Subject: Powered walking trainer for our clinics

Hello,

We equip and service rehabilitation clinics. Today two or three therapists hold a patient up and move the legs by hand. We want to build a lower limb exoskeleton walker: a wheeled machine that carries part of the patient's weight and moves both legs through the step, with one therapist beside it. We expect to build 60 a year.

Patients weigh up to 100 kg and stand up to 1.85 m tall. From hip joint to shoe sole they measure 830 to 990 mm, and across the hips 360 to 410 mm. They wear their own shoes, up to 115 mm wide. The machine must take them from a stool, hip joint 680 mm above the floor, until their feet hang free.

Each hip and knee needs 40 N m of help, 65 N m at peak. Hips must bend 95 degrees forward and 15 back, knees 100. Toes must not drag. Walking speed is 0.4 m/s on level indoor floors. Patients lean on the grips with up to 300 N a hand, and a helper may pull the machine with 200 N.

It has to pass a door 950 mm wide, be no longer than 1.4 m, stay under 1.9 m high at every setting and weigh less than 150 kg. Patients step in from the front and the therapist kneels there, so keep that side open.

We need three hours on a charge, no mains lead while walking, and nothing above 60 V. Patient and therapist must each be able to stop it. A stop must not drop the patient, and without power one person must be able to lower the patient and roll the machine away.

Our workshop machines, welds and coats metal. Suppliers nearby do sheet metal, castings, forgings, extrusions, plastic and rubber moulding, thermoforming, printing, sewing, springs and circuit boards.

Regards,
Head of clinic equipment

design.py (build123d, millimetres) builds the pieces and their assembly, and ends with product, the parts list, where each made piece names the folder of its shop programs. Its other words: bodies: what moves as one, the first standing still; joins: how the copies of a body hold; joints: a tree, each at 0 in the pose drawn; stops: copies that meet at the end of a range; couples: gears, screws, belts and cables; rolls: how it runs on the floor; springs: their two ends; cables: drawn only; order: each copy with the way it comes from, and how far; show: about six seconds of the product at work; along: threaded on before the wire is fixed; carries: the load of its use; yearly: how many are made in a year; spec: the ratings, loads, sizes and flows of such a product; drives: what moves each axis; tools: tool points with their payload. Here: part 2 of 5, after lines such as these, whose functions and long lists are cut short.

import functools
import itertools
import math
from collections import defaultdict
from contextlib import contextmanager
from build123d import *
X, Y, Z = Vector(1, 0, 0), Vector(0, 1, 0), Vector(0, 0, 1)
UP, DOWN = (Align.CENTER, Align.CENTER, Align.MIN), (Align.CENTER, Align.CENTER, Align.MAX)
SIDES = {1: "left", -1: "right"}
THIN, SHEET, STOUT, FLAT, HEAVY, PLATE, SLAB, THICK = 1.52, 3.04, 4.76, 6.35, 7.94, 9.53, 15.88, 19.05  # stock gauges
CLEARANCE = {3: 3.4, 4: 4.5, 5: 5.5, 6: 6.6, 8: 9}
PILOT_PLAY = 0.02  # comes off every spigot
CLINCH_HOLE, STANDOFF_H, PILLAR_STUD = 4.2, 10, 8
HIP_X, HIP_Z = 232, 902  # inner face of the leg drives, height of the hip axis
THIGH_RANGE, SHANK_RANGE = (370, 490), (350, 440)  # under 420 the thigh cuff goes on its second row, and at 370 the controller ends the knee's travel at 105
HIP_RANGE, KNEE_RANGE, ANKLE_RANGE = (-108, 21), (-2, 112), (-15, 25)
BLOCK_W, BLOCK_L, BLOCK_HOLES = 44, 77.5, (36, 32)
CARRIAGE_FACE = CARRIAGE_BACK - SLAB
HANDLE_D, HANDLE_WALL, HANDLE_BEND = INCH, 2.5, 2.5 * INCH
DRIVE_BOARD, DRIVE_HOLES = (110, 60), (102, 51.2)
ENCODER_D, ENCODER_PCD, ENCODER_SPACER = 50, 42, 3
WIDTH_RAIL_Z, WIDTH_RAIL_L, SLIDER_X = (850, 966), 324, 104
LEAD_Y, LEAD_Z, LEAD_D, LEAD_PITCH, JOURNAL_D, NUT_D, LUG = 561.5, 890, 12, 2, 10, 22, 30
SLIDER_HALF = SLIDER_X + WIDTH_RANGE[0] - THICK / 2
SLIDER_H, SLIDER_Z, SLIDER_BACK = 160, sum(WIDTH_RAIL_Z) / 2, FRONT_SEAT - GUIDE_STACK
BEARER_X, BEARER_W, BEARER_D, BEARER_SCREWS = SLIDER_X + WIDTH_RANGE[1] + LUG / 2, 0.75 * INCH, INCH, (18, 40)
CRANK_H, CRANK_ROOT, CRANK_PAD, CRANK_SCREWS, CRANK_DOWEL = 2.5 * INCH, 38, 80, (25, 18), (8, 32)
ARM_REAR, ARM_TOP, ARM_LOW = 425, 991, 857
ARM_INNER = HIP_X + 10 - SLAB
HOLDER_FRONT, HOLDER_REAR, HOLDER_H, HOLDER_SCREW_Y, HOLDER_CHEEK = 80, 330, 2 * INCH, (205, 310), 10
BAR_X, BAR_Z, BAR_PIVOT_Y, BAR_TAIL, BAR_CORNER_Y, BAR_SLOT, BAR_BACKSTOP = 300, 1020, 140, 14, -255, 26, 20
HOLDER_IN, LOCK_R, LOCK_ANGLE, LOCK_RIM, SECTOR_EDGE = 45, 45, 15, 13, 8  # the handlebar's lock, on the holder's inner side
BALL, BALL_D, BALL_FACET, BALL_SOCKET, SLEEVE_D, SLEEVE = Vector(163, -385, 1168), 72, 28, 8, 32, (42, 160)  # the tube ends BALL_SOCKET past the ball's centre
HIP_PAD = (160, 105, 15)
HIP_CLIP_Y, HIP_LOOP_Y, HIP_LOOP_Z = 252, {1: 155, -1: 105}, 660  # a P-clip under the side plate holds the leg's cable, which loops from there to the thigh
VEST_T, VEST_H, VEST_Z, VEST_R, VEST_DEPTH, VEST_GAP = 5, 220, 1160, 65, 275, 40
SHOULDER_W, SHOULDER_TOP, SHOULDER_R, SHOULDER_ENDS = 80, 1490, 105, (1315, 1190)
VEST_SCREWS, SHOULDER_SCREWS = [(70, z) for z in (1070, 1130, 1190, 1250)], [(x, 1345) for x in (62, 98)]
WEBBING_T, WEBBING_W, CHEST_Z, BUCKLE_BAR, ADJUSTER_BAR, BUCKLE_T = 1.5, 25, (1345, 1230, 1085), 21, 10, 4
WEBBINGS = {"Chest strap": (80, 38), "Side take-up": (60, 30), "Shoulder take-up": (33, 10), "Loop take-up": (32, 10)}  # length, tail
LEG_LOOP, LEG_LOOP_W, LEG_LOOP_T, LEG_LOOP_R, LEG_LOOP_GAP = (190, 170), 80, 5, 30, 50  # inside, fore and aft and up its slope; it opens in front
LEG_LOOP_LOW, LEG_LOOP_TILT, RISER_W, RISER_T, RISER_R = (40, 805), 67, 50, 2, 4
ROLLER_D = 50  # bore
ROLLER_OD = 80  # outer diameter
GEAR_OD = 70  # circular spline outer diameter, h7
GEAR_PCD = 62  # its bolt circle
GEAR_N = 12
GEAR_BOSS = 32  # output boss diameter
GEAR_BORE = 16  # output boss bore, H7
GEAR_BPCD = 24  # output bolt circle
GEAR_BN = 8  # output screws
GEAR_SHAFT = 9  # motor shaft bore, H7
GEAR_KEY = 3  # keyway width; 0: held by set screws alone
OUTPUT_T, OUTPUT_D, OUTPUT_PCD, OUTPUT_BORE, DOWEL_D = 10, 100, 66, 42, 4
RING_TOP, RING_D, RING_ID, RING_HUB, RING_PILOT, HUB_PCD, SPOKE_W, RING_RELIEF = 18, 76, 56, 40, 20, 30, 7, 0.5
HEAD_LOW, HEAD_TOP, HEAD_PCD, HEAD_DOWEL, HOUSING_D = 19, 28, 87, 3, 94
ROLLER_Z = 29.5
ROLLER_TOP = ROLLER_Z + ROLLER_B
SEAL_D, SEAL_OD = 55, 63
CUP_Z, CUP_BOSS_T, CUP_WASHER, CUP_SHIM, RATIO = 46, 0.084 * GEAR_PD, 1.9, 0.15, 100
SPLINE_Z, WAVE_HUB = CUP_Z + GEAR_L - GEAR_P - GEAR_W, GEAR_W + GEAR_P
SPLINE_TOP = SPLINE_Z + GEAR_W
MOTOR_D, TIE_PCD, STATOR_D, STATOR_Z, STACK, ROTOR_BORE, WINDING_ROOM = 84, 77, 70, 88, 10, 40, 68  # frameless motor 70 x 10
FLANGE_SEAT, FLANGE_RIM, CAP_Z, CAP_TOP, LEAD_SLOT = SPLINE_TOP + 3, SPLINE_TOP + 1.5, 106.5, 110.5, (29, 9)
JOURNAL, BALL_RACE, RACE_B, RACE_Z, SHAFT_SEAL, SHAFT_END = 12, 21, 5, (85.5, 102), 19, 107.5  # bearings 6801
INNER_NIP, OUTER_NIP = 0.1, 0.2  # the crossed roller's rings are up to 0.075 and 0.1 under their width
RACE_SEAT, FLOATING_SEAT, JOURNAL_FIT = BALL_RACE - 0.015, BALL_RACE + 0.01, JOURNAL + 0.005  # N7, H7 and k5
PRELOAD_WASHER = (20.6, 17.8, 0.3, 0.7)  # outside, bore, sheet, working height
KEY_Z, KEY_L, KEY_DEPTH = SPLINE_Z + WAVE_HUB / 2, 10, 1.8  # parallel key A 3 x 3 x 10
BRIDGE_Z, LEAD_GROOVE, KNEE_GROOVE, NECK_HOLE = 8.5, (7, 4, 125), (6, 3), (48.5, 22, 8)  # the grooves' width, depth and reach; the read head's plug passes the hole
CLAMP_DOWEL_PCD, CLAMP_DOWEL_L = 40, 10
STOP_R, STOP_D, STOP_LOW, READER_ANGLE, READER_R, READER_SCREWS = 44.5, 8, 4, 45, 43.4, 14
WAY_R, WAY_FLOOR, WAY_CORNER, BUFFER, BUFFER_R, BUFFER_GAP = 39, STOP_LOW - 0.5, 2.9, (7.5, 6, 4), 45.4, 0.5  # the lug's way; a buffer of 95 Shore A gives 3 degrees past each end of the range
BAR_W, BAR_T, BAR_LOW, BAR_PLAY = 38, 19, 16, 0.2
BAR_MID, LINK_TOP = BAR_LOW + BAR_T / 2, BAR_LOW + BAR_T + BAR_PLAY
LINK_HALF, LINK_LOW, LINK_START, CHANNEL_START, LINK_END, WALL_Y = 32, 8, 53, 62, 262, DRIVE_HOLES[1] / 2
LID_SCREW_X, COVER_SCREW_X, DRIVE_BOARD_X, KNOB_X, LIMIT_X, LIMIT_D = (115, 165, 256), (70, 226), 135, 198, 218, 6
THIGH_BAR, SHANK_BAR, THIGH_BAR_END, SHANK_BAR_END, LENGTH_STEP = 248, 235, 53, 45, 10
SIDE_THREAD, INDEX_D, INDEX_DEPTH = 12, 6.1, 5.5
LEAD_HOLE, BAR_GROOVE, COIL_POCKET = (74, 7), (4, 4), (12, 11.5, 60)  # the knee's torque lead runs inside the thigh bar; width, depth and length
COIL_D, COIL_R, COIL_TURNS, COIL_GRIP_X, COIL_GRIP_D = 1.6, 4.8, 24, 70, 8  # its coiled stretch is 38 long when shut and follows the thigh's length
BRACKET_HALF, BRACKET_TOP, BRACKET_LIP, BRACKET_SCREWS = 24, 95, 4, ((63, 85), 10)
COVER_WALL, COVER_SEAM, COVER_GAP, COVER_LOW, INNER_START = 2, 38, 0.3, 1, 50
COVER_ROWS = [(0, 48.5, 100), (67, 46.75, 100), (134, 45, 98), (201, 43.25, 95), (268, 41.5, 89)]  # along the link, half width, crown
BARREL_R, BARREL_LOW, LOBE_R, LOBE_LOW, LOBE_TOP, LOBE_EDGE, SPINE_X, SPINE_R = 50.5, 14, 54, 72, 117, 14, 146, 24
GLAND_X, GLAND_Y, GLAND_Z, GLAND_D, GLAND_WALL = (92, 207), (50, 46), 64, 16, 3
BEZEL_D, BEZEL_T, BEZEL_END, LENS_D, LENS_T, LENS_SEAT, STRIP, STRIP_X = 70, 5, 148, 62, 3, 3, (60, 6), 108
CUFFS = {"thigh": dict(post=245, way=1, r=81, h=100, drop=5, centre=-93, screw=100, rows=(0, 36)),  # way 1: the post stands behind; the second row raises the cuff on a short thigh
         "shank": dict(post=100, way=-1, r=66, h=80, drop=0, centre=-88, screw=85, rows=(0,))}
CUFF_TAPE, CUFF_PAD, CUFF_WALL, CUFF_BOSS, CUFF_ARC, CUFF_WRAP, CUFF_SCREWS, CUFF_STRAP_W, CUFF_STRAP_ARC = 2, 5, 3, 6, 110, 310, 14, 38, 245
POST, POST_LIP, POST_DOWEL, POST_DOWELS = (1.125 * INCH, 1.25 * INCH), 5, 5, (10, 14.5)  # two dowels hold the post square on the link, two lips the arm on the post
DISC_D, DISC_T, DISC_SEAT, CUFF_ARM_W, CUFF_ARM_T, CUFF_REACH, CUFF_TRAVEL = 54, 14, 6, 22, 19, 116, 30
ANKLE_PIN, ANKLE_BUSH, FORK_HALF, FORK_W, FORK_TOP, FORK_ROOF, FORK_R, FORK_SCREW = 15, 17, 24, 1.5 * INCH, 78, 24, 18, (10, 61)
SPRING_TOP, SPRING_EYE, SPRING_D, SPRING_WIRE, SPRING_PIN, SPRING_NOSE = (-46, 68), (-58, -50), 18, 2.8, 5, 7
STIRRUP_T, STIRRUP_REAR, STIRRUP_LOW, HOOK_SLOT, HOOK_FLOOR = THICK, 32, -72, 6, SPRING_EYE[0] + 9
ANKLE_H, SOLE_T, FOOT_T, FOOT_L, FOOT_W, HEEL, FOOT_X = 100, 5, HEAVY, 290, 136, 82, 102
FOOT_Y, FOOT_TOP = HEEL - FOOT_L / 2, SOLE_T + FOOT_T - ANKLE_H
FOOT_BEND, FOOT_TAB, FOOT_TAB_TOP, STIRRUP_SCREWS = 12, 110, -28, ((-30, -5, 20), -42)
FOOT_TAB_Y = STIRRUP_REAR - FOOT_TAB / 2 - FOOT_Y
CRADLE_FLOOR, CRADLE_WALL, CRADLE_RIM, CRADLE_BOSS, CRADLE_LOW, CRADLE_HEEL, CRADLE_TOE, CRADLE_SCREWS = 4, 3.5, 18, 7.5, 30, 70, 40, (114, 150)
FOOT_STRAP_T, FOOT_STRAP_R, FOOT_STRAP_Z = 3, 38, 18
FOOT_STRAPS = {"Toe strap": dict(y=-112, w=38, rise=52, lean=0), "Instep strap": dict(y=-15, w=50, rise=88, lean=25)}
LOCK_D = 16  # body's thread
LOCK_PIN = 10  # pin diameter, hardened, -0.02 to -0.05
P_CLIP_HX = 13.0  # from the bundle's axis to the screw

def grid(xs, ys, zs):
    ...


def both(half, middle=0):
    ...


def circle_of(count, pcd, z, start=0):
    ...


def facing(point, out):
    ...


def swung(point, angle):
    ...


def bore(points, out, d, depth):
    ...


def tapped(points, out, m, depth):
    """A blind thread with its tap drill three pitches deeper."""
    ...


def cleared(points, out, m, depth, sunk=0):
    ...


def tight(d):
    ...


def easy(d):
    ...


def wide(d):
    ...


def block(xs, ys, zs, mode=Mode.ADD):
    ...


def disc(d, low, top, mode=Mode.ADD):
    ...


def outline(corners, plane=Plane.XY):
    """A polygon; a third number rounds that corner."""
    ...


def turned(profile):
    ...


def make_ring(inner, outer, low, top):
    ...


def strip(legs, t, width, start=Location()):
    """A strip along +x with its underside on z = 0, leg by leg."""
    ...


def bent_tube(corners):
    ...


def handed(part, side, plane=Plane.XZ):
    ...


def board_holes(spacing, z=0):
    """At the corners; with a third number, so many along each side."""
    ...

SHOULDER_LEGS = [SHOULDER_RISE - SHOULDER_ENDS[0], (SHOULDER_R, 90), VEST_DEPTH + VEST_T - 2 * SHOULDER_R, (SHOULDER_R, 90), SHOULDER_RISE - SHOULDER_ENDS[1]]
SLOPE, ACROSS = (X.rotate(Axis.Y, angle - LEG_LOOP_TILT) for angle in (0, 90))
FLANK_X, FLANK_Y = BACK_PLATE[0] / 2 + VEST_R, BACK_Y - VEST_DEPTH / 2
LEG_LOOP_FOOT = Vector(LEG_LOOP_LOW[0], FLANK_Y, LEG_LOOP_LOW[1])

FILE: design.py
RISER_START = LEG_LOOP_FOOT + SLOPE * (LEG_LOOP_T + LEG_LOOP[1] - RISER_T) - ACROSS * LEG_LOOP_W / 2


def riser_legs():
    turn, outer = math.radians(90 - LEG_LOOP_TILT), RISER_R + RISER_T
    knee = RISER_START + ACROSS * (LEG_LOOP_W + outer) + SLOPE * outer
    slant = (FLANK_X - knee.X - outer * (1 - math.cos(turn))) / SLOPE.X
    return [LEG_LOOP_W, (RISER_R, 90), slant, (RISER_R, 90 - LEG_LOOP_TILT), VEST_Z + VEST_H / 2 - knee.Z - slant * SLOPE.Z - outer * math.sin(turn)]


def make_riser():
    with BuildPart() as riser:
        strip(riser_legs(), RISER_T, RISER_W)
    return riser.part


def make_shoulder_strap():
    with BuildPart() as strap:
        strip(SHOULDER_LEGS, VEST_T, SHOULDER_W)
        cleared([(z - SHOULDER_ENDS[0], x - VEST_GAP - SHOULDER_W / 2, VEST_T) for x, z in SHOULDER_SCREWS], Z, 5, VEST_T)
    return strap.part


LOOP_SLOPE = 20
LOOP_DROP = (BUCKLE_T - 0.5 - (2 * BUCKLE_T + WEBBING_T) * (1 - math.cos(math.radians(LOOP_SLOPE)))) / math.sin(math.radians(LOOP_SLOPE))


def webbing_legs(name):
    length, tail = WEBBINGS[name]
    return [length, (BUCKLE_T / 2, 180), 5, (BUCKLE_T, LOOP_SLOPE), LOOP_DROP, (BUCKLE_T, -LOOP_SLOPE), tail]


def make_webbing(name):
    """Looped round the buckle's bar; the tail that is pulled to tighten it is drawn short"""
    with BuildPart() as strap:
        strip(webbing_legs(name), WEBBING_T, WEBBING_W)
    return strap.part


# ---------------------------------------------------------------- hip arms

SLIDER_BLOCK_SCREWS = [p + Z * (z - SLIDER_Z) for z in WIDTH_RAIL_Z for p in grid(both(BLOCK_HOLES[0] / 2), -THICK, both(BLOCK_HOLES[1] / 2))]
SLIDER_CRANK_SCREWS = grid(both(CRANK_SCREWS[0]), 0, both(CRANK_SCREWS[1]))
SLIDER_SUNK = 8.5
CRANK_Y = SLIDER_BACK - THICK
ARM_SCREW_Y, ARM_DOWEL_Y = (both(half, ARM_REAR - CRANK_PAD / 2) for half in (CRANK_SCREWS[0], CRANK_DOWEL[1]))


def make_slider():
    """Its back, which lies on the two blocks, is y = 0; the lug holds the lead nut."""
    with BuildPart() as slider:
        with BuildSketch(Plane.XZ):
            RectangleRounded(2 * SLIDER_HALF, SLIDER_H, 6)
        extrude(amount=THICK)
        nut = Vector(LUG / 2, LEAD_Y - SLIDER_BACK, LEAD_Z - SLIDER_Z)
        block(both(LUG / 2), (0, nut.Y + 14), both(LUG / 2, nut.Z))
        bore([nut], X, NUT_D, LUG)
        cleared(SLIDER_BLOCK_SCREWS, -Y, 5, THICK, SLIDER_SUNK)
        cleared(SLIDER_CRANK_SCREWS, Y, 8, THICK, SLIDER_SUNK)
    return slider.part


def make_screw_bearer():
    """About the lead screw, y = 0 on the carriage plate."""
    with BuildPart() as bearer:
        block(both(BEARER_W / 2), (-BEARER_D, 0), (-15, BEARER_SCREWS[1] + 10))
        bore([(BEARER_W / 2, LEAD_Y - CARRIAGE_FACE, 0)], X, JOURNAL_D + 2, BEARER_W)  # seat of a flanged bush 10 x 12
        tapped(grid(0, 0, BEARER_SCREWS), Y, 5, 12)
    return bearer.part


def make_crank():
    """Carries the side plate out and forward from the slider; turned over, it serves the other side."""
    with BuildPart() as crank:
        out, rear, front = ARM_INNER - SLIDER_X, ARM_REAR - CRANK_Y, ARM_REAR - CRANK_PAD - CRANK_Y
        extrude(outline([(-CRANK_ROOT, 0), (-CRANK_ROOT, -36, 20), (out - 30, front, 15), (out, front), (out, rear), (out - 14, rear, 10), (CRANK_ROOT, -26, 10), (CRANK_ROOT, 0)]), CRANK_H / 2, both=True)
        extrude(outline([(-24, -34, 9), (out - 32, front + 18, 9), (out - 32, rear - 2, 12), (CRANK_ROOT - 10, -34, 12)]), CRANK_H / 2, both=True, mode=Mode.SUBTRACT)
        tapped(SLIDER_CRANK_SCREWS, Y, 8, 18)
        tapped(grid(out, [y - CRANK_Y for y in ARM_SCREW_Y], both(CRANK_SCREWS[1])), X, 8, 18)
        for y, size in zip(ARM_DOWEL_Y, (easy, wide)):
            bore([(out, y - CRANK_Y, 0)], X, size(CRANK_DOWEL[0]), 10)
    return crank.part


OUTPUT_SCREWS, OUTPUT_DOWELS = circle_of(8, OUTPUT_PCD, OUTPUT_T / 2, 22.5), circle_of(2, OUTPUT_PCD, OUTPUT_T)


WAY_END = STOP_D / 2 + BUFFER_GAP + BUFFER[2]


def output_face(low, sweep_range):
    """Holes for the torque ring, and the way in which the link's stop lug runs; its floor shuts it toward the patient."""
    bore([(0, 0, OUTPUT_T)], Z, OUTPUT_BORE, OUTPUT_T - low)
    cleared([(p.X, p.Y, low) for p in OUTPUT_SCREWS], -Z, 5, OUTPUT_T - low, OUTPUT_T / 2 - low)
    for spot, size in zip(OUTPUT_DOWELS, (easy, wide)):
        bore([spot], Z, size(DOWEL_D), OUTPUT_T - low)
    (first, last), far = sweep_range, OUTPUT_D
    with BuildSketch() as way:
        add(outline([swung((WAY_R / 2, -WAY_END), first), swung((far, -WAY_END), first), swung((far, 0), (first + last) / 2), swung((far, WAY_END), last), swung((WAY_R / 2, WAY_END), last)]))
        Circle(OUTPUT_D / 2 + 2, mode=Mode.INTERSECT)
        Circle(WAY_R, mode=Mode.SUBTRACT)
        fillet([v for v in way.vertices() if math.hypot(v.X, v.Y) < WAY_R + 1 and min(abs(swung((v.X, v.Y), -a)[1] - side * WAY_END) for a, side in ((first, -1), (last, 1))) < 0.01], WAY_CORNER)
    extrude(Pos(0, 0, WAY_FLOOR) * way.sketch, OUTPUT_T - WAY_FLOOR, dir=Z, mode=Mode.SUBTRACT)


def make_stop_buffer():
    with BuildPart() as buffer:
        Box(*BUFFER, align=UP)
    return buffer.part


ARM_SCREWS, ARM_DOWELS = grid(both(CRANK_SCREWS[1], HIP_Z - SLIDER_Z), ARM_SCREW_Y, OUTPUT_T), grid(HIP_Z - SLIDER_Z, ARM_DOWEL_Y, OUTPUT_T)
ARM_SUNK, SIDE_POCKET = 6, 10


@functools.cache
def make_side_plate(side):
    """In the hip's frame: x down, y rearward on the left side."""
    with BuildPart() as plate:
        low, top, bottom = OUTPUT_T - SLAB, HIP_Z - ARM_TOP, HIP_Z - ARM_LOW
        disc(OUTPUT_D, low, OUTPUT_T)
        extrude(outline([(20, 0), (20, 78, 20), (bottom, 135, 20), (bottom, ARM_REAR, 6), (top, ARM_REAR, 6), (top, 95, 20), (-OUTPUT_D / 2 + 5, 15)], Plane.XY.offset(low)), SLAB)
        with BuildSketch(Plane.XY.offset(OUTPUT_T)):  # pockets between upright ribs
            with Locations(((top + bottom) / 2 + 7, 232)):
                with GridLocations(0, 68, 1, 3):
                    RectangleRounded(88, 56, 9)
        extrude(amount=-SIDE_POCKET, mode=Mode.SUBTRACT)
        output_face(low, HIP_RANGE)
        with BuildSketch(Plane.XY.offset(low)):  # way for the torque lead, under the hip pad
            with Locations((0, LEAD_GROOVE[2] / 2)):
                SlotCenterToCenter(LEAD_GROOVE[2], LEAD_GROOVE[0], rotation=90)
        extrude(amount=LEAD_GROOVE[1], mode=Mode.SUBTRACT)
        cleared(ARM_SCREWS, Z, 8, SLAB, ARM_SUNK)
        bore(ARM_DOWELS, Z, tight(CRANK_DOWEL[0]), SLAB)
        tapped(grid(top, HOLDER_SCREW_Y, OUTPUT_T - SLAB / 2), -X, 8, 18)
        tapped([(bottom, HIP_CLIP_Y + P_CLIP_HX, OUTPUT_T - SLAB / 2)], X, 5, 10)
    return handed(plate.part, side)


HOLDER_OUT, HOLDER_TOP, HOLDER_SUNK, HOLDER_POCKET = BAR_SLOT / 2 + HOLDER_CHEEK, ARM_TOP + HOLDER_H - BAR_Z, 16, HOLDER_H - 8
HOLDER_SCREWS = grid(ARM_INNER + SLAB / 2 - BAR_X, [y - BAR_PIVOT_Y for y in HOLDER_SCREW_Y], HOLDER_TOP)
PIVOT_D, PIVOT_L = 8, 50
BAR_SWING = math.degrees(math.atan2(BAR_BACKSTOP, HOLDER_TOP) + math.acos(HANDLE_D / 2 / math.hypot(BAR_BACKSTOP, HOLDER_TOP)))


SLOT_IN, SECTOR_SLOT, TAIL_ROOM = BAR_SLOT / 2 + STOUT + 0.2, 11, (-22, 60)
LOCK_SPOT = Vector(-HOLDER_IN, *swung((-LOCK_R, 0), LOCK_ANGLE))
LOCK_SWITCH, LOCK_SWITCH_Y, LOCK_SWITCH_FOOT = (46, 28, 17), 40.5, 3  # over its feet; its face stands just behind the folded bar
LOCK_SWITCH_SPOTS = grid(both(18.5), -5, LOCK_SWITCH_FOOT)


def make_bar_holder(side):
    """About the handlebar's pivot. The slot's floor carries the bar, its rear edge stops it when folded up; the plunger in the inner cheek locks it at both."""
    def pocket(xs, ys, radius, floor, height):
        extrude(outline([(x, y, radius) for x, y in ((xs[0], ys[0]), (xs[1], ys[0]), (xs[1], ys[1]), (xs[0], ys[1]))], Plane.XY.offset(floor)), height, mode=Mode.SUBTRACT)

    with BuildPart() as holder:
        inner, front, rear, low = ARM_INNER - 3 - BAR_X, HOLDER_FRONT - BAR_PIVOT_Y, HOLDER_REAR - BAR_PIVOT_Y, ARM_TOP - BAR_Z
        extrude(outline([(HOLDER_OUT, front, 4), (HOLDER_OUT, rear, 8), (inner, rear, 8), (inner, 45, 10), (-HOLDER_IN, 15, 10), (-HOLDER_IN, front, 4)], Plane.XY.offset(low)), HOLDER_H)
        pocket((-SLOT_IN, BAR_SLOT / 2), (front - 10, BAR_BACKSTOP), 6.5, -HANDLE_D / 2, HOLDER_H)
        pocket((-SLOT_IN, BAR_SLOT / 2), TAIL_ROOM, 6.5, low, -low)  # open below: the tail swings clear, and the grip button's lead hangs free
        pocket((-SLOT_IN, SECTOR_SLOT - SLOT_IN), (front - 10, 0), 5, low, -low)
        pocket((inner + 24, HOLDER_OUT - 6), (42, rear - 6), 9, low, HOLDER_POCKET)
        cleared(HOLDER_SCREWS, Z, 8, HOLDER_H, HOLDER_SUNK)
        bore([(HOLDER_OUT, 0, 0)], X, PIVOT_D, PIVOT_L)
        bore([(-HOLDER_IN, 0, 0)], -X, 6, HOLDER_IN + HOLDER_OUT - PIVOT_L)
        bore([LOCK_SPOT], -X, LOCK_D, HOLDER_IN - SLOT_IN)
        tapped([(p.X, p.Y + LOCK_SWITCH_Y, HOLDER_TOP) for p in LOCK_SWITCH_SPOTS], Z, 3, 8)
    return handed(holder.part, side, Plane.YZ)


def make_lock_sector():
    """Welded to the handlebar's side, about its pivot; x forward, y down. One hole locks the bar down, the other folded up."""
    with BuildPart() as sector:
        far = 2 * LOCK_R
        with BuildSketch() as plan:
            add(outline([(-SECTOR_EDGE / 2, -SECTOR_EDGE, SECTOR_EDGE), (far, -SECTOR_EDGE), (far, far), (-far, far), swung((far, 0), LOCK_ANGLE + BAR_SWING + 16)]))
            Circle(LOCK_R + LOCK_RIM, mode=Mode.INTERSECT)
            fillet([v for v in plan.vertices() if math.hypot(v.X, v.Y) > LOCK_R], 5)
        extrude(amount=STOUT)
        bore([(0, 0, STOUT)], Z, PIVOT_D + 0.2, STOUT)
        bore([(*swung((LOCK_R, 0), LOCK_ANGLE + turn), STOUT) for turn in (0, BAR_SWING)], Z, LOCK_PIN + 0.2, STOUT)
    return sector.part


def bar_path(side):
    """About the pivot: tail, corner, and the end inside the ball."""
    corner, ball = Vector(0, BAR_CORNER_Y - BAR_PIVOT_Y, 0), Vector(side * (BALL.X - BAR_X), BALL.Y - BAR_PIVOT_Y, BALL.Z - BAR_Z)
    return [Vector(0, BAR_TAIL, 0), corner, ball + (ball - corner).normalized() * BALL_SOCKET]


def make_handlebar(side):
    with BuildPart() as bar:
        bent_tube(bar_path(side))
        bore([(HANDLE_D / 2, 0, 0)], X, PIVOT_D + 0.2, HANDLE_D)
    return bar.part


def make_grip_sleeve():
    return make_ring(HANDLE_D, SLEEVE_D, 0, SLEEVE[1])


FACET_TILT, BUTTON_D, BALL_TOP, BALL_FOOT, BALL_WALL, BUTTON_WELL = 80, 12, 34, 30, 3, (20, 3.5)
SOCKET_WALL, BALL_RIBS, POWDER_HOLE = 4, 6, 8
BUTTON_Z = BALL_TOP - BUTTON_WELL[1]


def make_grip_ball():
    """Hollow round a socket that runs from foot to crown, with ribs between the two. The tube enters along z; a flat faces forward, and the patient's stop button lies in a well on top, where a thumb reaches it and a palm does not."""
    def body(inset):
        with BuildPart(mode=Mode.PRIVATE) as ball:
            Sphere(BALL_D / 2 - inset)
            with Locations(Rot(0, FACET_TILT, 0) * Pos(0, 0, BALL_FACET - inset)):
                Box(BALL_D, BALL_D, BALL_D, align=UP, mode=Mode.SUBTRACT)
            block(both(BALL_D), both(BALL_D), (BALL_TOP - 2 * inset, BALL_D), Mode.SUBTRACT)
            block(both(BALL_D), both(BALL_D), (-BALL_D, inset - BALL_FOOT), Mode.SUBTRACT)
        return ball.part

    with BuildPart() as shell:
        add(body(0))
        with BuildPart(mode=Mode.SUBTRACT):
            add(body(BALL_WALL))
            disc(HANDLE_D + 2 * SOCKET_WALL, -BALL_D, BALL_D, Mode.SUBTRACT)
            with PolarLocations(BALL_D / 2, BALL_RIBS):
                Box(BALL_D, BALL_WALL, BALL_D, mode=Mode.SUBTRACT)
        disc(HANDLE_D + 0.3, -BALL_FOOT, BALL_SOCKET, Mode.SUBTRACT)
        disc(HANDLE_D - 2 * HANDLE_WALL, BALL_SOCKET, BUTTON_Z - 6, Mode.SUBTRACT)
        for spot in circle_of(BALL_RIBS, HANDLE_D + 2 * SOCKET_WALL + 2, -BALL_SOCKET, 180 / BALL_RIBS):  # the powder leaves each cell by the socket
            bore([spot], Vector(spot.X, spot.Y), POWDER_HOLE, 2 * SOCKET_WALL)
        disc(BUTTON_WELL[0], BUTTON_Z, BALL_TOP, Mode.SUBTRACT)
        disc(BUTTON_D + 0.2, 0, BUTTON_Z, Mode.SUBTRACT)
    return shell.part


BUTTON_CUP, BUTTON_LEAD = (40, 28), 3.5
BUTTON_SEAT = BUTTON_CUP[1] - BUTTON_WELL[1]


def make_button_cup():
    """Holds the patient's stop button on the vest, in a well like the grip's; the lead leaves at its side."""
    with BuildPart() as cup:
        turned([(0, 0), (BUTTON_CUP[0], 0, 1), (BUTTON_CUP[0] - 6, BUTTON_CUP[1], 3), (0, BUTTON_CUP[1])])
        disc(BUTTON_WELL[0], BUTTON_SEAT, BUTTON_CUP[1], Mode.SUBTRACT)
        disc(BUTTON_D + 0.2, 0, BUTTON_SEAT, Mode.SUBTRACT)
        bore([(BUTTON_CUP[0] / 2, 0, BUTTON_LEAD)], X, 4, BUTTON_CUP[0] / 2)
    return cup.part


def make_hip_pad():
    with BuildPart() as pad:
        with BuildSketch():
            RectangleRounded(HIP_PAD[1], HIP_PAD[0], 40)
        extrude(amount=HIP_PAD[2])
    return pad.part


# ---------------------------------------------------------------- leg drive

HEAD_SCREW_SPOTS, SPLINE_SCREWS = circle_of(8, HEAD_PCD, HEAD_LOW, 22.5), circle_of(GEAR_N, GEAR_PCD, FLANGE_SEAT)
HUB_SCREWS, CUP_SCREWS = circle_of(8, HUB_PCD, OUTPUT_T + RING_RELIEF, 22.5), circle_of(GEAR_BN, GEAR_BPCD, CUP_Z + CUP_BOSS_T + CUP_WASHER)
TIE_SCREWS, ENCODER_SCREWS = circle_of(4, TIE_PCD, CAP_TOP, 45), circle_of(3, ENCODER_PCD, CAP_TOP, 60)
HEAD_DOWELS, HUB_DOWELS = circle_of(2, HEAD_PCD, HEAD_LOW, 90), circle_of(4, HUB_PCD, OUTPUT_T + RING_RELIEF)
READER_SPOTS = [p.rotate(Axis.Z, READER_ANGLE) for p in grid(READER_R - 0.6, both(READER_SCREWS / 2), HEAD_LOW)]


def at_height(points, z):
    return [Vector(p.X, p.Y, z) for p in points]


HOUSING_LOW = HEAD_TOP + OUTER_NIP  # the link presses the outer ring
GEAR_HOUSING = [(ROLLER_OD, HOUSING_LOW, 0.5), (HOUSING_D, HOUSING_LOW, 0.5), (HOUSING_D, 46, 1), (ROLLER_OD, 46), (ROLLER_OD, SPLINE_Z + 2.5, 0.5), (GEAR_OD, SPLINE_Z + 2.5, 0.5),
                (GEAR_OD, SPLINE_Z), (54, SPLINE_Z, 0.5), (54, 49, 0.5), (68, 49), (68, ROLLER_TOP, 0.3), (ROLLER_OD, ROLLER_TOP)]

def make_gear_housing():
    with BuildPart() as housing:
        turned(GEAR_HOUSING)
        tapped(at_height(HEAD_SCREW_SPOTS, HOUSING_LOW), -Z, 3, 9)
        bore(at_height(HEAD_DOWELS, HOUSING_LOW), -Z, wide(HEAD_DOWEL), 7)
        tapped(at_height(SPLINE_SCREWS, SPLINE_Z), Z, 3, 8)
    return housing.part


HUB_TOP = ROLLER_TOP - INNER_NIP - CUP_SHIM  # the clamp presses the inner ring, and a second friction shim on the hub
CLAMP_DOWELS = circle_of(4, CLAMP_DOWEL_PCD, CUP_Z - 1, 22.5)
OUTPUT_HUB = [(GEAR_BORE, RING_TOP - 4, 0.3), (RING_PILOT - PILOT_PLAY, RING_TOP - 4, 0.5), (RING_PILOT - PILOT_PLAY, RING_TOP), (RING_HUB, RING_TOP, 0.3), (RING_HUB, HEAD_LOW), (SEAL_D, HEAD_LOW, 1),
              (SEAL_D, ROLLER_Z, 0.3), (ROLLER_D, ROLLER_Z), (ROLLER_D, HUB_TOP, 0.5), (GEAR_BORE, HUB_TOP, 0.5)]


def make_output_hub():
    with BuildPart() as hub:
        turned(OUTPUT_HUB)
        tapped(at_height(HUB_SCREWS, RING_TOP), -Z, 4, 10)
        bore(at_height(HUB_DOWELS, RING_TOP), -Z, wide(DOWEL_D), 8)
        tapped(at_height(CUP_SCREWS, HUB_TOP), Z, 3, 8)
        bore(at_height(CLAMP_DOWELS, HUB_TOP), Z, tight(DOWEL_D), 8)
    return hub.part


CLAMP_TOP = CUP_Z - CUP_SHIM
HUB_CLAMP = [(0, ROLLER_TOP - 3), (GEAR_BORE - PILOT_PLAY, ROLLER_TOP - 3, 0.5), (GEAR_BORE - PILOT_PLAY, ROLLER_TOP), (57, ROLLER_TOP, 0.3), (57, CUP_Z - 1, 0.3), (GEAR_BOSS, CUP_Z - 1),
             (GEAR_BOSS, CLAMP_TOP, 0.3), (GEAR_BORE - PILOT_PLAY, CLAMP_TOP), (GEAR_BORE - PILOT_PLAY, CUP_Z + 4, 0.5), (0, CUP_Z + 4)]


def make_hub_clamp():
    """Clamps the bearing's inner ring, centres the flexspline and keeps the grease in. Its pilot centres it in the hub; four dowels clock it and back up the friction shim."""
    with BuildPart() as clamp:
        turned(HUB_CLAMP)
        cleared(at_height(CUP_SCREWS, CLAMP_TOP), Z, 3, CLAMP_TOP - ROLLER_TOP)
        bore(CLAMP_DOWELS, Z, wide(DOWEL_D), CUP_Z - 1 - ROLLER_TOP)
    return clamp.part


def make_cup_washer(t=CUP_WASHER):
    with BuildPart() as washer:
        add(make_ring(GEAR_BORE + 0.4, GEAR_BOSS, 0, t))
        cleared(at_height(CUP_SCREWS, t), Z, 3, t)
    return washer.part


FLANGE_LOW, FLANGE_BOSS = SPLINE_Z + 3, RACE_Z[0] + RACE_B
MOTOR_FLANGE = [(GEAR_OD, FLANGE_LOW, 0.5), (MOTOR_D, FLANGE_LOW, 0.5), (MOTOR_D, FLANGE_RIM, 0.3), (WINDING_ROOM - PILOT_PLAY, FLANGE_RIM), (WINDING_ROOM - PILOT_PLAY, FLANGE_SEAT, 0.3), (32, FLANGE_SEAT),
                (32, FLANGE_BOSS, 0.5), (RACE_SEAT, FLANGE_BOSS, 0.4), (RACE_SEAT, RACE_Z[0]), (SHAFT_SEAL, RACE_Z[0]), (SHAFT_SEAL, SPLINE_Z + 13, 0.4), (24, SPLINE_Z + 13),
                (24, SPLINE_TOP + 0.8, 0.3), (54, SPLINE_TOP + 0.8), (54, SPLINE_TOP, 0.3), (GEAR_OD, SPLINE_TOP)]


def make_motor_flange():
    with BuildPart() as flange:
        turned(MOTOR_FLANGE)
        cleared(SPLINE_SCREWS, Z, 3, FLANGE_SEAT - SPLINE_TOP)
        bore(at_height(TIE_SCREWS, FLANGE_RIM), Z, 3, FLANGE_RIM - FLANGE_LOW)
    return flange.part


MOTOR_HOUSING = [(WINDING_ROOM, FLANGE_RIM, 0.5), (MOTOR_D, FLANGE_RIM, 0.5), (MOTOR_D, CAP_Z, 0.5), (STATOR_D + 0.05, CAP_Z, 0.5), (STATOR_D + 0.05, STATOR_Z), (WINDING_ROOM, STATOR_Z)]


def make_motor_housing():
    with BuildPart() as housing:
        turned(MOTOR_HOUSING)
        cleared(at_height(TIE_SCREWS, CAP_Z), Z, 3, CAP_Z - FLANGE_RIM)
    return housing.part


PRELOAD_TOP = RACE_Z[1] + RACE_B + PRELOAD_WASHER[3]
END_CAP = [(FLOATING_SEAT, RACE_Z[1], 0.4), (30, RACE_Z[1], 0.5), (30, CAP_Z - 2), (STATOR_D + 0.03, CAP_Z - 2, 0.5), (STATOR_D + 0.03, CAP_Z), (MOTOR_D, CAP_Z, 0.3), (MOTOR_D, CAP_TOP, 0.5),
           (18, CAP_TOP, 0.5), (18, PRELOAD_TOP), (FLOATING_SEAT, PRELOAD_TOP)]


def make_end_cap():
    with BuildPart() as cap:
        turned(END_CAP)
        cleared(TIE_SCREWS, Z, 3, CAP_TOP - CAP_Z)
        bore(ENCODER_SCREWS, Z, 3, CAP_TOP - CAP_Z + 2)
        with BuildSketch(Plane.XY.offset(CAP_TOP)):  # open to the rim, so that the motor's lead is laid in with its plug on
            with Locations(((LEAD_SLOT[0] + MOTOR_D / 2) / 2, 0)):
                SlotCenterToCenter(MOTOR_D / 2 - LEAD_SLOT[0], LEAD_SLOT[1])
        extrude(amount=CAP_Z - 2 - CAP_TOP, mode=Mode.SUBTRACT)
    return cap.part


SHAFT_TIP, TIP_THREAD, ROTOR_TOP, MAGNET_D, MAGNET_SEAT, MAGNET_Z, HOLDER_SPIGOT = SPLINE_Z + 0.2, 8, STATOR_Z + STACK + 2, 6, 2.5, SHAFT_END + 1, (8, 4)
JOURNALS = [(SPLINE_Z + WAVE_HUB, FLANGE_BOSS), (RACE_Z[1], SHAFT_END)]


def shaft_profile(journal=JOURNAL_FIT):
    (low, lower_shoulder), (upper_shoulder, top) = JOURNALS
    return [(0, SHAFT_TIP), (GEAR_SHAFT - 0.01, SHAFT_TIP, 0.4), (GEAR_SHAFT - 0.01, low), (journal, low, 0.5), (journal, lower_shoulder), (14.5, lower_shoulder), (14.5, lower_shoulder + 1),
            (ROTOR_BORE - 0.03, lower_shoulder + 1, 0.5), (ROTOR_BORE - 0.03, ROTOR_TOP), (43, ROTOR_TOP), (43, ROTOR_TOP + 1), (14.5, ROTOR_TOP + 1), (14.5, upper_shoulder),
            (journal, upper_shoulder), (journal, top, 0.5), (0, top)]


def make_rotor_shaft():
    with BuildPart() as shaft:
        turned(shaft_profile())
        tapped([(0, 0, SHAFT_TIP)], -Z, 3, TIP_THREAD)
        bore([(0, 0, SHAFT_END)], Z, HOLDER_SPIGOT[0], HOLDER_SPIGOT[1] + 0.5)
        with BuildSketch(Plane.XZ.offset(KEY_DEPTH - GEAR_SHAFT / 2)):
            with Locations((0, KEY_Z)):
                SlotOverall(KEY_L, GEAR_KEY, rotation=90)
        extrude(amount=-GEAR_KEY, mode=Mode.SUBTRACT)
    return shaft.part


MAGNET_HOLDER = [(0, SHAFT_END - HOLDER_SPIGOT[1]), (HOLDER_SPIGOT[0] - 0.05, SHAFT_END - HOLDER_SPIGOT[1], 0.4), (HOLDER_SPIGOT[0] - 0.05, SHAFT_END), (JOURNAL - 1, SHAFT_END),
                 (JOURNAL - 1, MAGNET_Z + MAGNET_SEAT, 0.4), (0, MAGNET_Z + MAGNET_SEAT)]


def make_magnet_holder():
    """Aluminium, and above the shaft's end, so that no steel shorts the magnet's poles."""
    with BuildPart() as holder:
        turned(MAGNET_HOLDER)
        bore([(0, 0, MAGNET_Z + MAGNET_SEAT)], Z, MAGNET_D + 0.1, MAGNET_SEAT)
    return holder.part


TORQUE_RING = [(RING_PILOT, OUTPUT_T + RING_RELIEF, 0.3), (RING_ID, OUTPUT_T + RING_RELIEF), (RING_ID, OUTPUT_T), (RING_D, OUTPUT_T, 0.3), (RING_D, RING_TOP, 0.3), (RING_PILOT, RING_TOP, 0.5)]


def make_torque_ring():
    """Four gauged spokes join the hub, on the reducer, to the rim, on the output plate."""
    with BuildPart() as ring:
        turned(TORQUE_RING)
        middle, width = (RING_ID + RING_HUB) / 4, (RING_ID - RING_HUB) / 2 - 0.5
        half = 45 - math.degrees((SPOKE_W + width) / 2 / middle)
        with BuildSketch(Plane.XY.offset(OUTPUT_T)):
            for k in range(4):
                SlotArc(Edge.make_circle(middle, start_angle=45 + 90 * k - half, end_angle=45 + 90 * k + half), width)
        extrude(amount=RING_TOP - OUTPUT_T, mode=Mode.SUBTRACT)
        cleared(HUB_SCREWS, -Z, 4, RING_TOP - OUTPUT_T)
        bore(at_height(OUTPUT_SCREWS, OUTPUT_T), -Z, 5, RING_TOP - OUTPUT_T)
        bore(OUTPUT_DOWELS + HUB_DOWELS, -Z, tight(DOWEL_D), RING_TOP - OUTPUT_T)
    return ring.part


# ---------------------------------------------------------------- links, bars and covers

LID_TOP = LINK_TOP + SHEET
LID_SCREWS, COVER_SCREWS = grid(LID_SCREW_X, both(WALL_Y), LID_TOP), grid(COVER_SCREW_X, both(WALL_Y), LID_TOP)
GROOVE_DEPTH = 5


def make_link():
    """Its head is the output bearing's cap; its channel guides the sliding bar. The same for both thighs and both shanks."""
    with BuildPart() as link:
        with BuildSketch(Plane.XY.offset(HEAD_LOW)) as neck:
            Circle(HOUSING_D / 2)
            Rectangle(LINK_START + 10, 2 * LINK_HALF, align=(Align.MIN, Align.CENTER))
            fillet([v for v in neck.vertices() if 20 < v.X < HOUSING_D / 2 - 1], 9)
        extrude(amount=HEAD_TOP - HEAD_LOW)
        block((LINK_START, LINK_END), both(LINK_HALF), (LINK_LOW, LINK_TOP))
        lug = [(STOP_R - STOP_D / 2, STOP_D / 2, 1), (LINK_START, STOP_D / 2, 5), (LINK_START, 10), (LINK_START + 5, 10)]  # ends the joint's travel
        extrude(outline(lug + [(x, -y, *radius) for x, y, *radius in lug[::-1]], Plane.XY.offset(STOP_LOW)), HEAD_LOW - STOP_LOW)
        disc(ROLLER_OD - PILOT_PLAY, HEAD_TOP, ROLLER_Z)
        disc(68, HEAD_TOP, ROLLER_Z, Mode.SUBTRACT)
        disc(SEAL_OD, HEAD_LOW, HEAD_TOP, Mode.SUBTRACT)
        half = (BAR_W + BAR_PLAY) / 2
        extrude(outline([(CHANNEL_START, -half, 6.5), (LINK_END, -half), (LINK_END, half), (CHANNEL_START, half, 6.5)], Plane.XY.offset(BAR_LOW)), LINK_TOP, mode=Mode.SUBTRACT)
        cleared(HEAD_SCREW_SPOTS, -Z, 3, HEAD_TOP - HEAD_LOW)
        bore(HEAD_DOWELS, -Z, tight(HEAD_DOWEL), HEAD_TOP - HEAD_LOW)
        bore(READER_SPOTS, -Z, 3, HEAD_TOP - HEAD_LOW)
        bore([(*NECK_HOLE[:2], HEAD_LOW)], -Z, NECK_HOLE[2], HEAD_TOP - HEAD_LOW)
        bore([(LIMIT_X, 0, BAR_LOW)], Z, LIMIT_D, BAR_LOW - LINK_LOW)
        tapped(at_height(LID_SCREWS, LINK_TOP), Z, 5, 11)
        cleared(at_height(COVER_SCREWS, LINK_TOP), Z, 4, LINK_TOP - LINK_LOW)
        for side in SIDES:
            bore(grid([KNOB_X] + [cuff["post"] for cuff in CUFFS.values()], side * LINK_HALF, BAR_MID), Y * side, SIDE_THREAD, LINK_HALF - half)
            for cuff in CUFFS.values():
                bore(grid(both(POST_DOWELS[0], cuff["post"]), side * LINK_HALF, POST_DOWELS[1]), Y * side, wide(POST_DOWEL), 8)
    return link.part


def make_link_lid():
    with BuildPart() as lid:
        extrude(outline([(x, y, 2) for x, y in ((CHANNEL_START, -LINK_HALF), (LINK_END, -LINK_HALF), (LINK_END, LINK_HALF), (CHANNEL_START, LINK_HALF))], Plane.XY.offset(LINK_TOP)), SHEET)
        cleared(LID_SCREWS, Z, 5, SHEET)
        cleared(COVER_SCREWS, Z, 4, SHEET)
        bore([(COIL_GRIP_X, COIL_R, LID_TOP)], Z, COIL_GRIP_D, SHEET)  # the thigh's coiled lead is gripped here
        bore([p + X * DRIVE_BOARD_X for p in board_holes(DRIVE_HOLES, LID_TOP)], Z, CLINCH_HOLE, SHEET)
    return lid.part


TICK_W, TICK_L, TICK_Y, TICK_DEPTH = 0.8, 10, 10, 0.3


def settings(limits, x):
    """Where this x of the link stands on the bar at each setting of the length."""
    return [x - length for length in range(limits[0], limits[1] + 1, LENGTH_STEP)]


def bar_ticks(limits):
    return settings(limits, COVER_ROWS[-1][0])


def sliding_bar(length, end, limits):
    """About the joint at its lower end, inner face on z = 0. The limit screw runs in the groove; the knob's pin springs into one of the holes in the edge."""
    with BuildPart() as bar:
        block((-end - length, -end), both(BAR_W / 2), (0, BAR_T))
        with BuildSketch():
            with Locations((LIMIT_X - sum(limits) / 2, 0)):
                SlotOverall(limits[1] - limits[0] + LIMIT_D, LIMIT_D + 0.6)
        extrude(amount=GROOVE_DEPTH, mode=Mode.SUBTRACT)
        for side in SIDES:
            bore(grid(settings(limits, KNOB_X), side * BAR_W / 2, BAR_T / 2), Y * side, INDEX_D, INDEX_DEPTH)
        with BuildSketch(Plane.XY.offset(BAR_T)):  # length scale
            with Locations(*[(x, TICK_Y) for x in bar_ticks(limits)]):
                SlotOverall(TICK_L, TICK_W, rotation=90)
        extrude(amount=-TICK_DEPTH, mode=Mode.SUBTRACT)
    return bar.part


BRACKET_SPOTS = grid([-x for x in BRACKET_SCREWS[0]], both(BRACKET_SCREWS[1]), 0)
BRACKET_SUNK = 6.5
THIGH_BAR_TOP = -THIGH_BAR_END - THIGH_BAR
COIL_END = THIGH_BAR_TOP + COIL_POCKET[2]


def make_thigh_bar():
    """The knee's torque lead comes through it, is bedded in the groove of its outer face, and coils in the pocket at its top."""
    with BuildPart() as bar:
        add(sliding_bar(THIGH_BAR, THIGH_BAR_END, THIGH_RANGE))
        bore(BRACKET_SPOTS, -Z, 6, BAR_T)
        bore([(-LEAD_HOLE[0], 0, BAR_T)], Z, LEAD_HOLE[1], BAR_T)
        block((THIGH_BAR_TOP, -LEAD_HOLE[0]), both(BAR_GROOVE[0] / 2), (BAR_T - BAR_GROOVE[1], BAR_T), Mode.SUBTRACT)
        with BuildSketch(Plane.XY.offset(BAR_T)):
            with Locations((THIGH_BAR_TOP, 0)):
                SlotCenterToCenter(2 * COIL_POCKET[2], COIL_POCKET[0])
        extrude(amount=-COIL_POCKET[1], mode=Mode.SUBTRACT)
    return bar.part


def make_shank_bar():
    with BuildPart() as bar:
        add(sliding_bar(SHANK_BAR, SHANK_BAR_END, SHANK_RANGE))
        cleared(grid(-FORK_SCREW[1], both(FORK_SCREW[0]), 0), -Z, 6, BAR_T)
    return bar.part


def make_knee_bracket(side):
    with BuildPart() as bracket:
        with BuildSketch() as plan:
            Circle(OUTPUT_D / 2)
            Rectangle(BRACKET_TOP, 2 * BRACKET_HALF, align=(Align.MAX, Align.CENTER))
            fillet([v for v in plan.vertices() if -OUTPUT_D / 2 < v.X < 0], 5)
        extrude(amount=OUTPUT_T)
        block((-BRACKET_TOP, -THIGH_BAR_END), both(BRACKET_HALF), (0, BAR_LOW + BRACKET_LIP))
        block((-BRACKET_TOP, -THIGH_BAR_END), both(BAR_W / 2 + 0.05), (BAR_LOW, BAR_LOW + BRACKET_LIP), Mode.SUBTRACT)
        output_face(0, KNEE_RANGE)
        block((-LEAD_HOLE[0], 0), both(KNEE_GROOVE[0] / 2), (0, KNEE_GROOVE[1]), Mode.SUBTRACT)  # the torque lead is bedded here in silicone
        bore([(-LEAD_HOLE[0], 0, BAR_LOW)], Z, LEAD_HOLE[1], BAR_LOW)
        cleared(BRACKET_SPOTS, -Z, 6, BAR_LOW, BRACKET_SUNK)
    return handed(bracket.part, side)


@functools.cache
def limb_skin(inset):
    """The long body of a leg cover, from which both halves are cut; with inset, the room inside."""
    with BuildPart() as skin:
        for k, (x, half, crown) in enumerate(COVER_ROWS):
            w, low, top, last = half - inset, COVER_LOW + inset, crown - inset, k == len(COVER_ROWS) - 1
            add(outline([(-w, low, 12 - inset), (w, low, 12 - inset), (w, top, 22 - inset), (-w, top, 22 - inset)], Plane.YZ.offset(x - inset * last)))
        loft()
        fillet(skin.faces().sort_by(Axis.X)[-1].edges(), 9 - inset)
    return skin.part


def teardrop(big, small, length, z):
    slope = math.asin((big - small) / length)
    a, b = Vector(math.sin(slope), math.cos(slope)), Vector(math.sin(slope), -math.cos(slope))
    with BuildSketch(Plane.XY.offset(z)) as drop:
        with BuildLine():
            ThreePointArc(a * big, (-big, 0), b * big)
            Line(b * big, X * length + b * small)
            ThreePointArc(X * length + b * small, (length + small, 0), X * length + a * small)
            Line(X * length + a * small, a * big)
        make_face()
    return drop.sketch


@functools.cache
def outer_skin(inset):
    """Long body above the seam, barrel round the drive, and the lobe that runs out in a spine."""
    with BuildPart() as lobe:
        extrude(teardrop(LOBE_R - inset, SPINE_R - inset, SPINE_X, LOBE_LOW + inset), LOBE_TOP - LOBE_LOW - 2 * inset)
        fillet(lobe.edges().group_by(Axis.Z)[-1], LOBE_EDGE - inset)
        fillet(lobe.edges().group_by(Axis.Z)[0], 9 - inset)
    with BuildPart() as skin:
        add(limb_skin(inset))
        split(bisect_by=Plane.XY.offset(COVER_SEAM - inset))
        disc(2 * (BARREL_R - inset), BARREL_LOW - inset, LOBE_LOW + 15)
        add(lobe.part)
    return skin.part


@functools.cache
def make_outer_cover(side):
    with BuildPart() as cover:
        add(outer_skin(0))
        for x, y in zip(GLAND_X, GLAND_Y):  # flats for sockets and gland, on the rear edge
            with Locations(facing((x, y, GLAND_Z), Y)):
                Cylinder(16, 10, align=DOWN)
        with BuildPart(mode=Mode.SUBTRACT):
            add(outer_skin(COVER_WALL))
            with Locations(*COVER_SCREWS):
                Cylinder(5, LOBE_TOP, align=UP, mode=Mode.SUBTRACT)
        bore(COVER_SCREWS, -Z, 5.1, 6)  # knurled inserts M4, bonded: resin doesn't melt
        bore(COVER_SCREWS, -Z, 4.4, 10)
        for x, y in zip(GLAND_X, GLAND_Y):
            bore([(x, y, GLAND_Z)], Y, GLAND_D + 0.4, 12)
            bore([(x, y - GLAND_WALL, GLAND_Z)], Y, 27, 9)
        block((0, LINK_START), both(LINK_HALF + 4), (0, COVER_SEAM), Mode.SUBTRACT)  # the link's neck leaves the barrel
        disc(LENS_D - 4, CAP_TOP, LOBE_TOP, Mode.SUBTRACT)
        with BuildSketch(Plane.XY.offset(LOBE_TOP)):
            with Locations((STRIP_X, 0)):
                SlotOverall(STRIP[0] - 2, STRIP[1] - 2)
        extrude(amount=-2 * COVER_WALL, mode=Mode.SUBTRACT)
    return handed(cover.part, side)


COVER_SCREW_SEAT = 5.5


def make_inner_cover(limb, side):
    with BuildPart() as cover:
        add(limb_skin(0))
        add(limb_skin(COVER_WALL), mode=Mode.SUBTRACT)
        split(bisect_by=Plane.XY.offset(COVER_SEAM - COVER_GAP), keep=Keep.BOTTOM)
        split(bisect_by=Plane.YZ.offset(INNER_START))
        disc(2 * BARREL_R + 2, 0, COVER_SEAM, Mode.SUBTRACT)
        with Locations(*at_height(COVER_SCREWS, COVER_LOW + 1)):
            Cylinder(6.5, LINK_LOW - COVER_LOW - 1, align=UP)
        cleared(at_height(COVER_SCREWS, 0), -Z, 4, LINK_LOW, COVER_SCREW_SEAT)
        block((LINK_END - 5, LINK_END + 10), both(BAR_W / 2 + 1), (BAR_LOW - 1, COVER_SEAM), Mode.SUBTRACT)
        cuff, neck = CUFFS[limb], SIDE_THREAD + 4
        bore([(KNOB_X, LOBE_R, BAR_MID)], Y, neck, LOBE_R - LINK_HALF)  # notches for knob and cuff post
        block(both(neck / 2, KNOB_X), (LINK_HALF, LOBE_R), (BAR_MID, COVER_SEAM), Mode.SUBTRACT)
        block(both(POST[1] / 2 + 1, cuff["post"]), (cuff["way"] * (LINK_HALF + 0.5), cuff["way"] * LOBE_R), (LINK_LOW - 1, COVER_SEAM), Mode.SUBTRACT)
    return handed(cover.part, side)


def make_bezel():
    with BuildPart() as bezel:
        disc(BEZEL_D, 0, BEZEL_T)
        chamfer(bezel.edges().group_by(Axis.Z)[-1], 1.5)
        extrude(teardrop(12, 6, BEZEL_END, 0), BEZEL_T - 1)
        disc(LENS_D - 4, 0, BEZEL_T, Mode.SUBTRACT)
        disc(LENS_D + 0.3, LENS_SEAT, BEZEL_T, Mode.SUBTRACT)
        for grow, z in ((-2, 0), (0.3, LENS_SEAT - 1.5)):
            with BuildSketch(Plane.XY.offset(z)):
                with Locations((STRIP_X, 0)):
                    SlotOverall(STRIP[0] + grow, STRIP[1] + grow)
            extrude(amount=BEZEL_T, mode=Mode.SUBTRACT)
    return bezel.part


def make_cap_lens():
    with BuildPart() as lens:
        disc(LENS_D, 0, LENS_T)
    return lens.part


def make_strip_lens():
    with BuildPart() as lens:
        with BuildSketch():
            SlotOverall(*STRIP)
        extrude(amount=LENS_T)
    return lens.part


# ---------------------------------------------------------------- cuffs

def cuff_standoff(limb):
    """From the link's middle to the cuff arm."""
    return CUFFS[limb]["r"] + CUFF_PAD + CUFF_WALL + CUFF_BOSS


def post_length(limb):
    return cuff_standoff(limb) - LINK_HALF


POST_DOWEL_SPOTS = grid(POST_DOWELS[1] - BAR_MID, both(POST_DOWELS[0]), 0)


def make_cuff_post(limb):
    """About its screw, z away from the link; the arm slides along x between the lips."""
    with BuildPart() as post:
        length, across = post_length(limb), (LINK_LOW - BAR_MID, LINK_LOW - BAR_MID + POST[0])
        block(across, both(POST[1] / 2), (0, length + POST_LIP))
        block(across, both(CUFF_ARM_W / 2 + 0.05), (length, length + POST_LIP), Mode.SUBTRACT)
        cleared([(0, 0, length)], Z, 8, length)
        bore(POST_DOWEL_SPOTS, -Z, tight(POST_DOWEL), 10)
    return post.part


CUFF_DISC = [(CLEARANCE[8], 0, 0.3), (DISC_D, 0, 1), (DISC_D, DISC_T, 2), (24, DISC_T, 1), (24, DISC_SEAT), (CLEARANCE[8], DISC_SEAT)]


def make_cuff_disc():
    with BuildPart() as clamp:
        turned(CUFF_DISC)
    return clamp.part


def make_cuff_arm():
    """The cuff's centre is the origin; the slot lets it shift toward the leg."""
    with BuildPart() as arm:
        with BuildSketch():
            with Locations(((CUFF_REACH + CUFF_TRAVEL / 2 - CUFF_SCREWS) / 2, 0)):
                SlotCenterToCenter(CUFF_REACH + CUFF_TRAVEL / 2 + CUFF_SCREWS, CUFF_ARM_W)
            with Locations((CUFF_REACH, 0)):
                SlotCenterToCenter(CUFF_TRAVEL, CLEARANCE[8], mode=Mode.SUBTRACT)
        extrude(amount=CUFF_ARM_T)
        cleared(grid(both(CUFF_SCREWS), 0, CUFF_ARM_T), Z, 5, CUFF_ARM_T)
    return arm.part


def make_cuff_shell(limb):
    """About the leg, z down along it; the boss faces +x."""
    cuff = CUFFS[limb]
    with BuildPart() as shell:
        inner, face = cuff["r"] + CUFF_PAD, cuff_standoff(limb)
        section = outline([(r, z, 1) for r, z in ((inner, -cuff["h"] / 2 + 5), (inner + CUFF_WALL, -cuff["h"] / 2 + 5), (inner + CUFF_WALL, cuff["h"] / 2 - 5), (inner, cuff["h"] / 2 - 5))], Plane.XZ)
        revolve(Rot(0, 0, -CUFF_ARC / 2) * Pos(0, 0, cuff["drop"]) * section, Axis.Z, CUFF_ARC)
        with BuildSketch(Plane.YZ.offset(face)):
            with Locations((0, cuff["rows"][-1] / 2)):
                RectangleRounded(2 * CUFF_SCREWS + CUFF_ARM_W, cuff["rows"][-1] + CUFF_ARM_W, 10)
        extrude(amount=-18)
        disc(2 * inner, -cuff["h"], cuff["h"], Mode.SUBTRACT)
        bore(grid(face, both(CUFF_SCREWS), cuff["rows"]), X, 6, 7.5)  # heat-set inserts M5
    return shell.part


def band_legs(limb):
    return [(CUFFS[limb]["r"], CUFF_WRAP)]


def cuff_strap_legs(limb):
    return [(CUFFS[limb]["r"] + CUFF_PAD, CUFF_STRAP_ARC)]


def make_cuff_band(limb):
    with BuildPart() as band:
        strip(band_legs(limb), CUFF_PAD, CUFFS[limb]["h"])
    return band.part


def make_cuff_strap(limb):
    """Hook-and-loop tape across the band's opening."""
    with BuildPart() as strap:
        strip(cuff_strap_legs(limb), CUFF_TAPE, CUFF_STRAP_W)
    return strap.part


# ---------------------------------------------------------------- ankle and foot

FORK_SLOT = STIRRUP_T + 2 + 0.5  # stirrup, two bush flanges, and play for the plate as rolled


def make_ankle_fork():
    with BuildPart() as fork:
        extrude(outline([(FORK_R, -FORK_R, FORK_R - 2), (FORK_HALF, FORK_ROOF - 6, 10), (FORK_HALF, FORK_TOP, 4), (SPRING_TOP[0] - 9, FORK_TOP, 7), (SPRING_TOP[0] - 9, SPRING_TOP[1] - 8, 7),
                         (-FORK_HALF, SHANK_BAR_END + 3, 8), (-FORK_HALF, FORK_ROOF - 6, 10), (-FORK_R, -FORK_R, FORK_R - 2)], Plane.YZ), FORK_W / 2, both=True)
        block(both(BAR_T / 2 + 0.05), both(60), (SHANK_BAR_END, FORK_TOP), Mode.SUBTRACT)
        block(both(FORK_SLOT / 2), both(60), (-FORK_R, FORK_ROOF), Mode.SUBTRACT)
        bore([(FORK_W / 2, 0, 0)], X, ANKLE_PIN, FORK_W)
        bore([(FORK_W / 2, *SPRING_TOP)], X, SPRING_PIN, FORK_W)
        cleared(grid(FORK_W / 2, both(FORK_SCREW[0]), FORK_SCREW[1]), X, 6, FORK_W)
    return fork.part


def make_stirrup():
    """x rearward, y up. Its two shoulders meet the fork's roof at the ends of the ankle's range."""
    with BuildPart() as stirrup:
        front = [swung((x, FORK_ROOF), -ANKLE_RANGE[0]) for x in (-10, -FORK_R)]
        rear = [swung((x, FORK_ROOF), -ANKLE_RANGE[1]) for x in (FORK_HALF - 1, 14)]
        low, (nose, eye) = STIRRUP_LOW, SPRING_EYE
        extrude(outline([*front, (front[1][0], -15, 10), (HOOK_FLOOR + 4, eye + SPRING_NOSE, 6), (nose - SPRING_NOSE, eye + SPRING_NOSE, SPRING_NOSE - 0.1), (nose - SPRING_NOSE, eye - SPRING_NOSE, 5),
                         (HOOK_FLOOR + 4, low, 8), (STIRRUP_REAR, low, 8), (STIRRUP_REAR, FOOT_TAB_TOP), *rear]), STIRRUP_T / 2, both=True)
        block((nose - SPRING_NOSE, HOOK_FLOOR), (low, 0), both(HOOK_SLOT / 2), Mode.SUBTRACT)  # room for the spring's hook
        bore([(0, 0, STIRRUP_T / 2)], Z, ANKLE_BUSH, STIRRUP_T)
        bore([(nose, eye, STIRRUP_T / 2)], Z, SPRING_PIN, STIRRUP_T)
        bore(grid(*STIRRUP_SCREWS, STIRRUP_T / 2), Z, 8, STIRRUP_T)
    return stirrup.part


CLIP_GROOVE, CLIP_Z, CLIP_W = 12, FORK_W + 0.1, 1.5  # E-clip DIN 6799 12
PIN_FIT, PIN_L = ANKLE_PIN - 0.02, CLIP_Z + 4.5


def pin_profile(d=PIN_FIT):
    return [(0, -3), (21, -3, 0.8), (21, 0), (d, 0), (d, PIN_L, 0.6), (0, PIN_L)]


def make_ankle_pin():
    with BuildPart() as pin:
        turned(pin_profile())
        add(make_ring(CLIP_GROOVE, ANKLE_PIN, CLIP_Z, CLIP_Z + CLIP_W), mode=Mode.SUBTRACT)
    return pin.part


SPRING_LINE = Vector(0, *SPRING_TOP), Vector(0, *swung(SPRING_EYE, ANKLE_RANGE[0]))
SPRING_L = (SPRING_LINE[1] - SPRING_LINE[0]).length - SPRING_PIN / 2 - SPRING_NOSE - SPRING_WIRE


def make_ankle_spring():
    """The coil alone; its hooks, which lie round the two spring pins, are left out"""
    return make_ring(SPRING_D - 2 * SPRING_WIRE, SPRING_D, 0, SPRING_L)


def footprint(inset=0, z=0):
    with BuildSketch(Plane.XY.offset(z)) as plan:
        SlotOverall(FOOT_L - 2 * inset, FOOT_W - 2 * inset, rotation=90)
    return plan.sketch


FOOT_LEGS = [FOOT_X - STIRRUP_T / 2 - FOOT_T - FOOT_BEND, (FOOT_BEND, 90), FOOT_TAB_TOP - FOOT_TOP - FOOT_BEND]


def make_foot_plate(side):
    """About the middle of the sole, x outward; the turned-up tab is screwed to the stirrup."""
    with BuildPart() as plate:
        extrude(footprint(), FOOT_T)
        strip(FOOT_LEGS, FOOT_T, FOOT_TAB, Pos(0, FOOT_TAB_Y, 0))
        cleared(grid(FOOT_X - STIRRUP_T / 2, [y - FOOT_Y for y in STIRRUP_SCREWS[0]], STIRRUP_SCREWS[1] - FOOT_TOP + FOOT_T), X, 8, FOOT_T)
        bore(board_holes(CRADLE_SCREWS, FOOT_T), Z, 4, FOOT_T)
    return handed(plate.part, side)


def make_sole():
    with BuildPart() as sole:
        extrude(footprint(), SOLE_T)
    return sole.part


def make_foot_cradle():
    """A rim round the insole: open at the toes, so that a long shoe lies flat, and rising to a heel cup."""
    with BuildPart() as cradle:
        extrude(footprint(), CRADLE_HEEL)
        extrude(footprint(CRADLE_WALL, CRADLE_FLOOR), CRADLE_HEEL, mode=Mode.SUBTRACT)
        extrude(footprint(CRADLE_RIM), CRADLE_FLOOR, mode=Mode.SUBTRACT)
        toe = -FOOT_L / 2 - 1
        extrude(outline([(toe, CRADLE_FLOOR), (toe + CRADLE_TOE, CRADLE_FLOOR), (toe + 2 * CRADLE_TOE, CRADLE_LOW, 30), (45, CRADLE_LOW, 40), (105, CRADLE_HEEL + 1), (toe, CRADLE_HEEL + 1)], Plane.YZ), FOOT_W, both=True, mode=Mode.SUBTRACT)
        with Locations(*board_holes(CRADLE_SCREWS, CRADLE_FLOOR)):
            CounterSinkHole(CLEARANCE[4] / 2, 4.5, CRADLE_FLOOR, 90)
        for side in SIDES:
            spots = grid(side * FOOT_W / 2, [s["y"] - FOOT_Y for s in FOOT_STRAPS.values()], FOOT_STRAP_Z)
            with Locations(*[facing(p, X * side) for p in spots]):
                Cylinder(6, CRADLE_BOSS, align=DOWN)
            bore(spots, X * side, 5, CRADLE_BOSS)  # heat-set inserts M4
        bore([(0, FOOT_L / 2, 10)], Y, 7, CRADLE_WALL + 1)  # way for the insole's lead
    return cradle.part


FOOT_STRAP_END = 8  # beyond its screw
